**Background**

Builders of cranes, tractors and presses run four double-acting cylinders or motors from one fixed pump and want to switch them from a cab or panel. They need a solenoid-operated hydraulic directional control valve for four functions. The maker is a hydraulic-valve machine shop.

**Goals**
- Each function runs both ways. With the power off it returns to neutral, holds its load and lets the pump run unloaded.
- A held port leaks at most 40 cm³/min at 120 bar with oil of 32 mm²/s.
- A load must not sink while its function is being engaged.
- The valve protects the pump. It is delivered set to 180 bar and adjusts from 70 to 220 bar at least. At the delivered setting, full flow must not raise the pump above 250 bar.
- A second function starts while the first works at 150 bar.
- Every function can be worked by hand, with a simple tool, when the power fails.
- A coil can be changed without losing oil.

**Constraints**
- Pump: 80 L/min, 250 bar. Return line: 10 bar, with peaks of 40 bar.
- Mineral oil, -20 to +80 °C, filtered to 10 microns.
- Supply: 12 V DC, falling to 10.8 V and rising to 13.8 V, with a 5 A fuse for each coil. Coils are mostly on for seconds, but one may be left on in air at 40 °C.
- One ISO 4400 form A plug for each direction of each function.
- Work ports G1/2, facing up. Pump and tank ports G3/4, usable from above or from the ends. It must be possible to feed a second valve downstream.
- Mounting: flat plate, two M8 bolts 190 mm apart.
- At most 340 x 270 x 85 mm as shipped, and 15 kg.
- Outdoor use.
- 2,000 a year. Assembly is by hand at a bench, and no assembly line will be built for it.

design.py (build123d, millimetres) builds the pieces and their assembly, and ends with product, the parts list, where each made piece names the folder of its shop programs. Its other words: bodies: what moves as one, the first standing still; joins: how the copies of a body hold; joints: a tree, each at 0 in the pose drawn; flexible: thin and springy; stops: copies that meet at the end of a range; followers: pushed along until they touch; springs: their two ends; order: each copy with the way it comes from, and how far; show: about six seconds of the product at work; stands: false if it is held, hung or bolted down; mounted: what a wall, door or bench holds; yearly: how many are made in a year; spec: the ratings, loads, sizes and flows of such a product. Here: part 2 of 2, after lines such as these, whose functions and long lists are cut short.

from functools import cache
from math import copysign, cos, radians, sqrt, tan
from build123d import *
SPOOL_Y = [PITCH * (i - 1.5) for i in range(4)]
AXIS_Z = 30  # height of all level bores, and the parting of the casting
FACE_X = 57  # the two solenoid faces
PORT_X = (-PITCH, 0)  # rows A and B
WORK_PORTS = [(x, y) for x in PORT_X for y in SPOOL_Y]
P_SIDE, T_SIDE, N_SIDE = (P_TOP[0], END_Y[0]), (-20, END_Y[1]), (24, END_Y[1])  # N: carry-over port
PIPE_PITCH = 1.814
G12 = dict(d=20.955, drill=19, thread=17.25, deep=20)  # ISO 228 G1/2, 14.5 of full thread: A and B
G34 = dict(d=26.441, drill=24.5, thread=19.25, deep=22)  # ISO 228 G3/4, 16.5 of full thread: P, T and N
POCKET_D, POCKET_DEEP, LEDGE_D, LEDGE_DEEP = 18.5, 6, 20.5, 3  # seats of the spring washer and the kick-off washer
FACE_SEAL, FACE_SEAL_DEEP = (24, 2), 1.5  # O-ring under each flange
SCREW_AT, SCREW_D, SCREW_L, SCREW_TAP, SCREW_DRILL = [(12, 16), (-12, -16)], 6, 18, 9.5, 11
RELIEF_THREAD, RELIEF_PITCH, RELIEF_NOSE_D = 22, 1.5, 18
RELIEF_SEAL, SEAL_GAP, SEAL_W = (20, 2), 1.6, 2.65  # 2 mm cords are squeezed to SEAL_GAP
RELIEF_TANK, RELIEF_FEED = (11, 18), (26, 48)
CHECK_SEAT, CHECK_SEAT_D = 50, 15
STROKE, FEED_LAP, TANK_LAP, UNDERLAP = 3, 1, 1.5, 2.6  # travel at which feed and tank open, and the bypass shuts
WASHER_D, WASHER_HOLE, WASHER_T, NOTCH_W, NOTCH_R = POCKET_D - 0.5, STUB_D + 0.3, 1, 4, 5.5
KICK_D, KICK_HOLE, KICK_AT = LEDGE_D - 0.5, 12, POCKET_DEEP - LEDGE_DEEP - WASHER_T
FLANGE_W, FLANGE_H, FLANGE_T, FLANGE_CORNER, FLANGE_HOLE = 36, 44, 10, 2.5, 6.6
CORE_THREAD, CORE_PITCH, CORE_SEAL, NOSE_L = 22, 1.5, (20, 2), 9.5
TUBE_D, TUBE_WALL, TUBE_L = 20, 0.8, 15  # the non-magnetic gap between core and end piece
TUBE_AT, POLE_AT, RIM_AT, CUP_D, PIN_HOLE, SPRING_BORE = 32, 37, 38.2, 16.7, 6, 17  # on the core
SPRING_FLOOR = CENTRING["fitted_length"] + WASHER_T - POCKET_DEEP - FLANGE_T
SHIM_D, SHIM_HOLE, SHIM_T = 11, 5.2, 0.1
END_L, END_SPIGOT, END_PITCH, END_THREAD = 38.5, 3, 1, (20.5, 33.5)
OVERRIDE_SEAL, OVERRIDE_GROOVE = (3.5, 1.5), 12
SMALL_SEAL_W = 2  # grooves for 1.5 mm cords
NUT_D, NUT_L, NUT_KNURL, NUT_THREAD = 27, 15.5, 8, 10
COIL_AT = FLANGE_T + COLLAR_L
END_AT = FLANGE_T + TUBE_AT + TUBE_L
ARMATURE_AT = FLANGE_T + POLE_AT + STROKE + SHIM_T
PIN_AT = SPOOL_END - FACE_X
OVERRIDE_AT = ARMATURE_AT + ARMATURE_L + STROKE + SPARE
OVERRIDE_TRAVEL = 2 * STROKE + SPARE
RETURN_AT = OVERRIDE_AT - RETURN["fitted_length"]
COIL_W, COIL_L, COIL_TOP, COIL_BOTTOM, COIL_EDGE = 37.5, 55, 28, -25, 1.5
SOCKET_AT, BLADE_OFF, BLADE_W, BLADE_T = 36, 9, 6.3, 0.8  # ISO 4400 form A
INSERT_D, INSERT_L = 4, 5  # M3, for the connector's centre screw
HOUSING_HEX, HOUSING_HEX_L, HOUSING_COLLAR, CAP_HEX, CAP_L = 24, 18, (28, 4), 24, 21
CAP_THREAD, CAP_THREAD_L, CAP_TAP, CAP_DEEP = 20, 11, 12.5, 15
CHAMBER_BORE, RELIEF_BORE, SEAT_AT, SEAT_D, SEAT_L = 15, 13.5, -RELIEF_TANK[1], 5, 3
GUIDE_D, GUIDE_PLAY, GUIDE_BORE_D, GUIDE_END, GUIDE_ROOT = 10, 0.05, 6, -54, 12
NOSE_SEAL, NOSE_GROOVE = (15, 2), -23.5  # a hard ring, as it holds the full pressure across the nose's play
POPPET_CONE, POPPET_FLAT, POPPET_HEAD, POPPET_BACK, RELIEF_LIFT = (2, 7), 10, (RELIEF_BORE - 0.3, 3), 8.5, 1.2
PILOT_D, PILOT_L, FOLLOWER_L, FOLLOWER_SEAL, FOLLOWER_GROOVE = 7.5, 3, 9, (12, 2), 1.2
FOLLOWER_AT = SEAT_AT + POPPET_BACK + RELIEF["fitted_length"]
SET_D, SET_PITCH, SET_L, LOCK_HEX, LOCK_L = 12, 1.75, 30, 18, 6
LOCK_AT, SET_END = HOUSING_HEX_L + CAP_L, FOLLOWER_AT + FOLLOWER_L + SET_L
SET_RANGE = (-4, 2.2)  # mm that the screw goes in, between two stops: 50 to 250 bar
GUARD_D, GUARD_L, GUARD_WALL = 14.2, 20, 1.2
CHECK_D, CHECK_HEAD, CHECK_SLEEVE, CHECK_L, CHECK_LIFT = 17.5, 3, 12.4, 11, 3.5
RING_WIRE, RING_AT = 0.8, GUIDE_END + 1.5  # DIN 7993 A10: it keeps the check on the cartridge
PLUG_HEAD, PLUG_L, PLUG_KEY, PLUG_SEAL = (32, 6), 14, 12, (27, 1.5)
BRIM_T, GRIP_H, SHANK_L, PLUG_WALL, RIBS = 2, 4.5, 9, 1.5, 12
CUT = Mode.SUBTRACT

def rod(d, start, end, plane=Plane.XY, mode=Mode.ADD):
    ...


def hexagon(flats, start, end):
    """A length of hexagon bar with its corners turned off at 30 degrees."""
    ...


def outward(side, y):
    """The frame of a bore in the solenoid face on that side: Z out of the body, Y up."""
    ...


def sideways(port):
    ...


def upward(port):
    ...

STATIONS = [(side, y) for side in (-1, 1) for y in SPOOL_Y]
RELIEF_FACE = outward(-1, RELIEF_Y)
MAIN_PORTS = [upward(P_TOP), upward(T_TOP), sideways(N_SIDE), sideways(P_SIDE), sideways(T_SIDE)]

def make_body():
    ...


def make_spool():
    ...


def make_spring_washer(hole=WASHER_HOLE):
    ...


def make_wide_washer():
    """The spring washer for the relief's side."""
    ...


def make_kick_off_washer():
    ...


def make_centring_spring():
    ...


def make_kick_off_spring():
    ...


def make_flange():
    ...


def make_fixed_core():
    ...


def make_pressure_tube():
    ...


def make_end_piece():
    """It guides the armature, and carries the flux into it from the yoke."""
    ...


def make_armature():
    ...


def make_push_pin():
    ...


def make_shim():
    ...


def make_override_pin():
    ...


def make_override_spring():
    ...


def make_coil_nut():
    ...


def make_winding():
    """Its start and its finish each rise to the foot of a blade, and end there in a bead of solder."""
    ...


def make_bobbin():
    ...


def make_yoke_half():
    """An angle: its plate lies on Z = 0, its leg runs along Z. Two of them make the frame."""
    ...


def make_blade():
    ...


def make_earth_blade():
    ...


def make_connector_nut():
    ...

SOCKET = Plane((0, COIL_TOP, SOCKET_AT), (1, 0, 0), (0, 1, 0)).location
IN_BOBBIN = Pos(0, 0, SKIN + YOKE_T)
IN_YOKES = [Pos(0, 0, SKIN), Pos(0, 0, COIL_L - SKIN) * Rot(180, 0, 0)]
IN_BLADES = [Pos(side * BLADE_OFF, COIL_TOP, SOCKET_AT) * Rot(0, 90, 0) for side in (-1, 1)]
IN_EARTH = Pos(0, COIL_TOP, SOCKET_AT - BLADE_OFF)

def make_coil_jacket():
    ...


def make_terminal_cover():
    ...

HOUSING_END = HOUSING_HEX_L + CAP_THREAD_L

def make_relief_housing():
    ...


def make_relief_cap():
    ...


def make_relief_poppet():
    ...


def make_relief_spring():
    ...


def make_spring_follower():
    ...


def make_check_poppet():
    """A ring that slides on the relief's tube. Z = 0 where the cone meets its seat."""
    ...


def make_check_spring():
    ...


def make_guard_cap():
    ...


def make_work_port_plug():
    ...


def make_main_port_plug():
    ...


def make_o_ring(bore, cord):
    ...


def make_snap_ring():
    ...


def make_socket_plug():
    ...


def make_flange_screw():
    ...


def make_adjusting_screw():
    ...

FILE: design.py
def make_lock_nut():
    with BuildPart() as part:
        hexagon(LOCK_HEX, 0, LOCK_L)
        rod(SET_D, 0, LOCK_L, mode=CUT)
    return part.part


def each(piece, out=0, places=(Pos(),)):
    """Copies of a piece at all eight solenoids, so far out from the face."""
    return [outward(*station).offset(out).location * at * piece for station in STATIONS for at in places]


def on_relief(out, turn=0):
    return RELIEF_FACE.offset(out).location * Rot(0, 0, turn)


if __name__ == "__main__":
    spool, work_plug, main_plug = make_spool(), make_work_port_plug(), make_main_port_plug()
    socket_plug, plug_seal = make_socket_plug(), make_o_ring(*PLUG_SEAL)
    assembly = Compound(children=[
        Pos() * make_body(),  # Body-1
        *[Pos(0, y, AXIS_Z) * Rot(0, 90, 0) * spool for y in SPOOL_Y],  # Spool
        *each(make_spring_washer(), -POCKET_DEEP)[4:],  # Spring washer
        *each(make_wide_washer(), -POCKET_DEEP)[:4],  # Wide washer
        *each(make_centring_spring(), WASHER_T - POCKET_DEEP),  # Centring spring
        *each(make_kick_off_washer(), -LEDGE_DEEP),  # Kick-off washer
        *each(make_kick_off_spring(), WASHER_T - LEDGE_DEEP),  # Kick-off spring
        *each(make_o_ring(*FACE_SEAL), -FACE_SEAL_DEEP / 2),  # Flange O-ring
        *each(make_flange()),  # Flange
        *each(make_flange_screw(), FLANGE_T, [Pos(*at) for at in SCREW_AT]),  # Flange screw
        *each(make_fixed_core(), FLANGE_T),  # Fixed core
        *each(make_o_ring(*CORE_SEAL), FLANGE_T - SEAL_W / 2),  # Core O-ring
        *each(make_pressure_tube(), FLANGE_T + TUBE_AT),  # Pressure tube
        *each(make_end_piece(), END_AT, [Rot(0, 0, 20)]),  # End piece
        *each(make_armature(), ARMATURE_AT),  # Armature
        *each(make_push_pin(), PIN_AT),  # Push pin
        *each(make_shim(), ARMATURE_AT - SHIM_T),  # Shim
        *each(make_override_pin(), OVERRIDE_AT),  # Override pin
        *each(make_o_ring(*OVERRIDE_SEAL), OVERRIDE_AT + OVERRIDE_GROOVE + SMALL_SEAL_W / 2),  # Override O-ring
        *each(make_override_spring(), RETURN_AT),  # Override spring
        *each(make_bobbin(), COIL_AT, [IN_BOBBIN]),  # Bobbin
        *each(make_winding(), COIL_AT, [IN_BOBBIN]),  # Winding
        *each(make_yoke_half(), COIL_AT, IN_YOKES),  # Yoke half
        *each(make_blade(), COIL_AT, IN_BLADES),  # Blade
        *each(make_earth_blade(), COIL_AT, [IN_EARTH]),  # Earth blade
        *each(make_connector_nut(), COIL_AT, [SOCKET]),  # Connector nut
        *each(make_coil_jacket(), COIL_AT),  # Coil jacket
        *each(make_terminal_cover(), COIL_AT, [SOCKET]),  # Terminal cover
        *each(make_coil_nut(), COIL_AT + COIL_L),  # Coil nut
        *each(make_o_ring(*CORE_SEAL), COIL_AT + COIL_L + SEAL_W / 2),  # Nut O-ring
        on_relief(0, 30) * make_relief_housing(),  # Relief housing-1
        on_relief(-SEAL_W / 2) * make_o_ring(*RELIEF_SEAL),  # Housing O-ring-1
        on_relief(NOSE_GROOVE + SEAL_W / 2) * make_o_ring(*NOSE_SEAL),  # Nose O-ring-1
        on_relief(SEAT_AT) * make_relief_poppet(),  # Relief poppet-1
        on_relief(SEAT_AT + POPPET_BACK) * make_relief_spring(),  # Relief spring-1
        on_relief(FOLLOWER_AT) * make_spring_follower(),  # Spring follower-1
        on_relief(FOLLOWER_AT + FOLLOWER_GROOVE + SEAL_W / 2) * make_o_ring(*FOLLOWER_SEAL),  # Follower O-ring-1
        on_relief(HOUSING_HEX_L, 50) * make_relief_cap(),  # Relief cap-1
        on_relief(SET_END) * make_adjusting_screw(),  # Adjusting screw-1
        on_relief(LOCK_AT, 0) * make_lock_nut(),  # Lock nut-1
        on_relief(LOCK_AT + LOCK_L) * make_guard_cap(),  # Guard cap-1
        on_relief(-CHECK_SEAT) * make_check_poppet(),  # Check poppet-1
        on_relief(CHECK_HEAD - CHECK_SEAT) * make_check_spring(),  # Check spring-1
        on_relief(RING_AT) * make_snap_ring(),  # Snap ring-1
        *[face.location * socket_plug for face in MAIN_PORTS[:3]],  # Socket plug
        *[face.offset(0.375 * PLUG_SEAL[1]).location * plug_seal for face in MAIN_PORTS[:3]],  # Plug O-ring
        *[upward(port).location * work_plug for port in WORK_PORTS],  # Work port plug
        *[face.location * main_plug for face in MAIN_PORTS[3:]],  # Main port plug
    ])


def made(name, material, finish, **more):
    return {name: dict(folder=name.lower().replace(" ", "_").replace("-", "_"), material=material, finish=finish, **more)}


def o_ring(name, size, material="rubber NBR"):
    return {name: {"bought": "ORING %gx%g" % size, "material": material}}


def thread(male, d, pitch, start, end, plane=Plane.XY):
    return {"male": male, "d": d, "pitch": pitch, "from": point(plane, start), "to": point(plane, end)}


def put(copies, way, travel, **more):
    return {"put": [copies] if isinstance(copies, str) else copies, "from": way, "travel": travel, **more}


def flow(inlet, outlet, opened, shut, bore=10):
    return {"of": "hydraulic oil", "bar": RATED_BAR, "in": inlet, "out": outlet, "open": opened, "shut": shut, "bore": bore}


def point(plane, out):
    return tuple(plane.offset(out).origin)


UP, OUT = (0, 0, 1), (-1, 0, 0)  # OUT: along the relief cartridge
bodies = {"frame": ["Body-1"]}
joins, joints, stops, followers, springs = [], [], [], [], []
order = [{"put": ["Body-1"]}]

# Relief cartridge, with the load check on its nose.
bodies.update({"relief poppet": ["Relief poppet-1"], "check poppet": ["Check poppet-1"],
               "setting": ["Adjusting screw-1", "Spring follower-1", "Follower O-ring-1"], "lock nut": ["Lock nut-1"], "guard": ["Guard cap-1"]})
SET_TURN = [round(-360 * mm / SET_PITCH) for mm in reversed(SET_RANGE)]
on_axis = {"at": point(RELIEF_FACE, 0), "axis": OUT}
joints += [
    {"name": "relief", "type": "slide", "on": "frame", "moves": "relief poppet", **on_axis, "range": [0, RELIEF_LIFT], "holds_by": "load"},
    {"name": "check", "type": "slide", "on": "frame", "moves": "check poppet", **on_axis, "range": [0, CHECK_LIFT], "holds_by": "load"},
    {"name": "setting", "type": "screw", "on": "frame", "moves": "setting", **on_axis, "pitch": SET_PITCH,
     "range": SET_TURN, "after": {"lock nut": 720}, "holds_by": ["Lock nut-1", "Relief cap-1"]},
    {"name": "lock nut", "type": "screw", "on": "setting", "moves": "lock nut", **on_axis, "pitch": SET_PITCH,
     "range": [0, round(360 * (SET_END + 1 - LOCK_AT) / SET_PITCH)], "comes_out": True},
    {"name": "guard", "type": "slide", "on": "setting", "moves": "guard", **on_axis, "range": [0, GUARD_L + LOCK_L], "loose": True}]
stops += [{"joint": "relief", "at": 0, "between": ["Relief poppet-1", "Relief housing-1"]},
          {"joint": "setting", "at": SET_TURN[1], "between": ["Spring follower-1", "Relief cap-1"]},
          {"joint": "setting", "at": SET_TURN[0], "between": ["Spring follower-1", "Relief housing-1"]},
          {"joint": "check", "at": 0, "between": ["Check poppet-1", "Body-1"]},
          {"joint": "check", "at": CHECK_LIFT, "between": ["Check poppet-1", "Relief housing-1"]}]
springs += [{"copy": "Relief spring-1", "from": ["relief poppet", point(RELIEF_FACE, SEAT_AT + POPPET_BACK)], "to": ["setting", point(RELIEF_FACE, FOLLOWER_AT)]},
            {"copy": "Check spring-1", "from": ["check poppet", point(RELIEF_FACE, CHECK_HEAD - CHECK_SEAT)], "to": ["frame", point(RELIEF_FACE, -RELIEF_FEED[0])]}]
order += [
    {"group": "follower", "steps": [{"put": ["Spring follower-1"]}, put("Follower O-ring-1", (1, 0, 0), 12)]},
    {"group": "relief", "steps": [
        {"put": ["Relief housing-1"]}, put("Housing O-ring-1", (1, 0, 0), 60), put("Nose O-ring-1", (1, 0, 0), 40),
        put("Relief poppet-1", OUT, 55), put("Relief spring-1", OUT, 45), put("@follower", OUT, 20), put("Relief cap-1", OUT, 20),
        put("Adjusting screw-1", OUT, 20), put("Lock nut-1", OUT, 30),
        put("Check spring-1", (1, 0, 0), 35), put("Check poppet-1", (1, 0, 0), 20), put("Snap ring-1", (1, 0, 0), 5)]},
    put("@relief", OUT, 60)]

for n, face in enumerate(MAIN_PORTS[:3], 1):
    order += [{"group": f"plug {n}", "steps": [{"put": [f"Socket plug-{n}"]}, put(f"Plug O-ring-{n}", tuple(-face.z_dir), 20)]},
              put(f"@plug {n}", tuple(face.z_dir), 20)]

for n, y in enumerate(SPOOL_Y, 1):
    bodies[f"spool {n}"] = [f"Spool-{n}"]
    joints.append({"name": f"spool {n}", "type": "slide", "on": "frame", "moves": f"spool {n}", "at": (0, y, AXIS_Z), "axis": (1, 0, 0), "range": [-STROKE, STROKE]})
    order.append(put(f"Spool-{n}", OUT, 130))

for k, (side, y) in enumerate(STATIONS, 1):
    face, n, out, back = outward(side, y), SPOOL_Y.index(y) + 1, (side, 0, 0), (-side, 0, 0)
    washer = f"Wide washer-{k}" if side < 0 else f"Spring washer-{k - 4}"
    spring, core, tube, end, armature, pin, shim, override, jacket, winding, earth, cover = (f"{name}-{k}" for name in (
        "Centring spring", "Fixed core", "Pressure tube", "End piece", "Armature", "Push pin", "Shim", "Override pin",
        "Coil jacket", "Winding", "Earth blade", "Terminal cover"))
    kick, kick_spring, bobbin = (f"{name}-{k}" for name in ("Kick-off washer", "Kick-off spring", "Bobbin"))
    yokes, blades, screws = ([f"{name}-{2 * k - 1}", f"{name}-{2 * k}"] for name in ("Yoke half", "Blade", "Flange screw"))
    bodies.update({f"washer {k}": [washer], f"kick {k}": [kick], f"armature {k}": [armature, pin, shim], f"override {k}": [override, f"Override O-ring-{k}"]})
    joints += [{"name": f"washer {k}", "type": "slide", "on": "frame", "moves": f"washer {k}", "at": point(face, 0), "axis": out, "range": [0, STROKE]},
               {"name": f"kick {k}", "type": "slide", "on": "frame", "moves": f"kick {k}", "at": point(face, 0), "axis": out, "range": [0, STROKE - KICK_AT]},
               {"name": f"armature {k}", "type": "slide", "on": "frame", "moves": f"armature {k}", "at": point(face, ARMATURE_AT), "axis": back, "range": [-STROKE, STROKE]},
               {"name": f"override {k}", "type": "slide", "on": "frame", "moves": f"override {k}", "at": point(face, OVERRIDE_AT), "axis": back,
                "range": [0, OVERRIDE_TRAVEL], "after": {f"spool {n}": -side * STROKE}}]
    stops += [{"joint": f"armature {k}", "at": STROKE, "between": [shim, core]}, {"joint": f"override {k}", "at": 0, "between": [override, end]}]
    followers += [{"joint": f"washer {k}", "between": [washer, f"Spool-{n}"], "toward": -1}, {"joint": f"kick {k}", "between": [kick, washer], "toward": -1},
                  {"joint": f"armature {k}", "between": [pin, f"Spool-{n}"], "toward": 1}]
    springs += [{"copy": spring, "from": [f"washer {k}", point(face, WASHER_T - POCKET_DEEP)], "to": ["frame", point(face, FLANGE_T + SPRING_FLOOR)]},
                {"copy": kick_spring, "from": [f"kick {k}", point(face, WASHER_T - LEDGE_DEEP)], "to": ["frame", point(face, FLANGE_T + SPRING_FLOOR)]},
                {"copy": f"Override spring-{k}", "from": [f"armature {k}", point(face, RETURN_AT)], "to": [f"override {k}", point(face, OVERRIDE_AT)]}]
    joins += [[pin, armature, "press"], [tube, end, "weld"], [tube, core, "weld"],  # laser welds, all round
              [winding, bobbin, "linked"], [earth, yokes[0], "solder"],
              *([blade, bobbin, "press"] for blade in blades), *([blade, winding, "solder"] for blade in blades),
              *([jacket, inside, "overmould"] for inside in (bobbin, winding, *yokes, *blades, earth, f"Connector nut-{k}")),
              *([cover, blade, "press"] for blade in (*blades, earth))]
    order += [
        {"group": f"override {k}", "steps": [{"put": [override]}, put(f"Override O-ring-{k}", out, 10)]},
        {"group": f"armature {k}", "steps": [{"put": [armature]}, put(pin, back, 15), put(shim, back, 45)]},
        {"group": f"tube {k}", "steps": [{"put": [tube]}, put(end, out, 10), put(f"@override {k}", back, 65), put(f"Override spring-{k}", back, 45),
                                         put(f"@armature {k}", back, 45), put(core, back, 45), put(f"Core O-ring-{k}", back, 15)]},
        {"group": f"earth {k}", "steps": [{"put": [yokes[0]]}, put(earth, UP, 10)]},
        {"group": f"coil {k}", "steps": [{"put": [bobbin]}, {"put": [winding], "in_place": "wound"},
                                         {"put": blades, "path": [(-3 * side, 0, 0), (0, 0, 10)]}, put(f"@earth {k}", UP, 70),
                                         put(yokes[1], out, 55), put(f"Connector nut-{k}", UP, 10), put(jacket, out, 60)]},  # moulded round them
        put(washer, out, 15), put(kick, out, 15), put(f"Flange O-ring-{k}", out, 10), put(f"Flange-{k}", out, 10), put(screws, out, 25),
        put(spring, out, 20), put(kick_spring, out, 20), put(f"@tube {k}", out, 20)]
for k, (side, y) in enumerate(STATIONS, 1):
    order += [put(f"@coil {k}", (side, 0, 0), 85), put(f"Nut O-ring-{k}", (side, 0, 0), 30), put(f"Coil nut-{k}", (side, 0, 0), 30),
              put(f"Terminal cover-{k}", UP, 20)]
order += [put("Guard cap-1", OUT, 25), put([f"Work port plug-{k}" for k in range(1, 9)], UP, 15),
          put("Main port plug-1", (0, -1, 0), 15), put("Main port plug-2", (0, 1, 0), 15)]

RATED_BAR, TANK_BAR, LOADED = 250, 50, {"check": CHECK_LIFT}
IN_P, IN_T, IN_A, IN_B = (point(face, -PLUG_L) for face in (sideways(P_SIDE), sideways(T_SIDE), *(upward((x, SPOOL_Y[0])) for x in PORT_X)))
FREE_CUTTING, ORANGE = "free-cutting steel 11SMnPb30", "#f4481c plastic"
product = {
    "name": "Four-spool solenoid directional control valve for hydraulic oil, 80 L/min, 12 V DC",
    "yearly": 2000,
    "pieces": {
        **made("Body", "cast iron GJL-300", "#2a2829 paint", threads=[
            *(thread(False, G12["d"], PIPE_PITCH, 0, -G12["thread"], upward(port)) for port in WORK_PORTS),
            *(thread(False, G34["d"], PIPE_PITCH, 0, -G34["thread"], face) for face in MAIN_PORTS),
            thread(False, RELIEF_THREAD, RELIEF_PITCH, -SEAL_W, -RELIEF_TANK[0], RELIEF_FACE)]),
        **made("Spool", "case-hardening steel 16MnCr5", "steel"),
        **made("Spring washer", "spring steel", "steel"),
        **made("Wide washer", "spring steel", "steel"),
        **made("Centring spring", "spring steel", "steel"),
        **made("Kick-off washer", "spring steel", "steel"),
        **made("Kick-off spring", "spring steel", "steel"),
        **made("Flange", "mild steel S235", "zinc steel", threads=[thread(False, CORE_THREAD, CORE_PITCH, 0, FLANGE_T - SEAL_W)]),
        **made("Fixed core", "mild steel S235", "zinc steel", threads=[thread(True, CORE_THREAD, CORE_PITCH, -NOSE_L, -SEAL_W)]),
        **made("Pressure tube", "stainless steel 304", "stainless steel"),
        **made("End piece", "stainless steel 430", "stainless steel", threads=[thread(True, TUBE_D, END_PITCH, *END_THREAD)]),
        **made("Armature", FREE_CUTTING, "nickel"),
        **made("Push pin", "stainless steel 304", "stainless steel"),
        **made("Shim", "brass C260", "brass"),
        **made("Override pin", "brass C360", "brass"),
        **made("Override spring", "spring steel", "steel"),
        **made("Bobbin", "PPS-GF40", "#b9a888 plastic"),
        **made("Winding", "copper winding", "copper"),
        **made("Yoke half", "steel DC01", "zinc steel"),
        **made("Blade", "brass C260", "tin"),
        **made("Earth blade", "brass C260", "tin"),
        **made("Coil jacket", "BMC", "#1c1b1d plastic"),
        **made("Terminal cover", "LDPE", "#e6e4e4 plastic", flexible=True),  # milky and translucent
        **made("Coil nut", FREE_CUTTING, "zinc steel", threads=[thread(False, TUBE_D, END_PITCH, NUT_L - NUT_THREAD, NUT_L)]),
        **made("Relief housing", "case-hardening steel 16MnCr5", "zinc steel", threads=[
            thread(True, RELIEF_THREAD, RELIEF_PITCH, -RELIEF_TANK[0], -SEAL_W), thread(True, CAP_THREAD, RELIEF_PITCH, HOUSING_HEX_L, HOUSING_END)]),
        **made("Relief cap", FREE_CUTTING, "zinc steel", threads=[
            thread(False, CAP_THREAD, RELIEF_PITCH, 0, CAP_TAP), thread(False, SET_D, SET_PITCH, CAP_DEEP, CAP_L)]),
        **made("Relief poppet", "alloy steel 42CrMo4", "steel"),
        **made("Relief spring", "spring steel", "steel"),
        **made("Spring follower", FREE_CUTTING, "steel"),
        **made("Check poppet", "alloy steel 42CrMo4", "steel"),
        **made("Check spring", "spring steel", "steel"),
        **made("Guard cap", "LDPE", "#d9562e plastic", flexible=True),
        **made("Work port plug", "HDPE", ORANGE, threads=[thread(True, G12["d"], PIPE_PITCH, 0, -SHANK_L)]),
        **made("Main port plug", "HDPE", ORANGE, threads=[thread(True, G34["d"], PIPE_PITCH, 0, -SHANK_L)]),
        "Flange screw": {"bought": f"ISO4762 M{SCREW_D}x{SCREW_L}", "finish": "blackened steel"},
        "Adjusting screw": {"bought": f"ISO4026 M{SET_D}x{SET_L}"},
        "Lock nut": {"bought": f"ISO4035 M{SET_D}", "finish": "zinc steel"},
        "Connector nut": {"bought": f"INSERT M3x{INSERT_L}"},
        "Snap ring": {"bought": f"round wire snap ring DIN 7993 A{GUIDE_D}, wire {RING_WIRE}", "material": "spring steel", "finish": "steel",
                      "grams": 0.12, "flexible": True},
        "Socket plug": {"bought": "hexagon socket port plug G3/4 for O-ring, 400 bar", "material": "mild steel S235", "finish": "zinc steel",
                        "grams": 85, "threads": [thread(True, G34["d"], PIPE_PITCH, 0, -PLUG_L)]},
        **o_ring("Flange O-ring", FACE_SEAL), **o_ring("Core O-ring", CORE_SEAL), **o_ring("Override O-ring", OVERRIDE_SEAL),
        **o_ring("Housing O-ring", RELIEF_SEAL), **o_ring("Nose O-ring", NOSE_SEAL, "rubber NBR 90 Shore A"),
        **o_ring("Follower O-ring", FOLLOWER_SEAL), **o_ring("Plug O-ring", PLUG_SEAL), **o_ring("Nut O-ring", CORE_SEAL),
    },
    "bodies": bodies, "joins": joins, "joints": joints, "stops": stops, "followers": followers, "springs": springs, "order": order,
    "stands": False, "mounted": ["Body-1"],  # by two M8 bolts
    "show": [
        {"move": {"spool 1": STROKE, "check": CHECK_LIFT}, "seconds": 0.7}, {"move": {"relief": RELIEF_LIFT, "check": 0}, "seconds": 0.4},
        {"move": {"spool 1": -STROKE, "relief": 0, "check": CHECK_LIFT}, "seconds": 0.9}, {"move": {"spool 1": 0, "check": 0}, "seconds": 0.5},
        *({"move": {f"spool {n}": STROKE * on, f"override {n}": OVERRIDE_TRAVEL * on, "check": CHECK_LIFT * on}, "seconds": 0.6}
          for n in (2, 3, 4) for on in (1, 0))],
    "spec": {
        "size": [308, 244, 74.5], "grams": 13400, "volts": 12, "watts": 36,
        "mates": [*(["Body-1", "G1/2 port", point(upward(port), 0), UP] for port in (WORK_PORTS[0], WORK_PORTS[-1])),
                  *(["Body-1", "G3/4 port", point(face, 0), tuple(face.z_dir)] for face in MAIN_PORTS),
                  *([f"Coil jacket-{k}", "coil A", (side * (FACE_X + COIL_AT + SOCKET_AT), y, AXIS_Z + COIL_TOP), UP]
                    for k, (side, y) in enumerate(STATIONS, 1) if k in (1, 8))],
        # The hot coil's pull at 12 V rises from 30 N to 210 N over the stroke; given here at 1.7 mm, where the jets of a section
        # that opens against 180 bar pull hardest
        "work": [{"drive": "spool 1", "by": "motor", "out": "spool 1", "travel": 2 * STROKE, "newtons": 55, "rated": 97}],
        "loads": [{"in": "Body-1", "bar": RATED_BAR}, {"in": "Relief housing-1", "bar": RATED_BAR}, {"in": "Pressure tube-1", "bar": TANK_BAR}],
        "flows": [flow(IN_P, IN_T, {"spool 1": 0}, {"spool 1": STROKE}),
                  flow(IN_P, IN_A, {"spool 1": -STROKE, **LOADED}, {"spool 1": 0, **LOADED}),
                  flow(IN_P, IN_B, {"spool 1": STROKE, **LOADED}, {"spool 1": 0, **LOADED}),
                  flow(IN_A, IN_T, {"spool 1": STROKE}, {"spool 1": 0}),
                  flow(IN_B, IN_T, {"spool 1": -STROKE}, {"spool 1": 0}),
                  flow(IN_P, IN_T, {"spool 1": STROKE, "relief": RELIEF_LIFT}, {"spool 1": STROKE, "relief": 0}, 4)]},
}
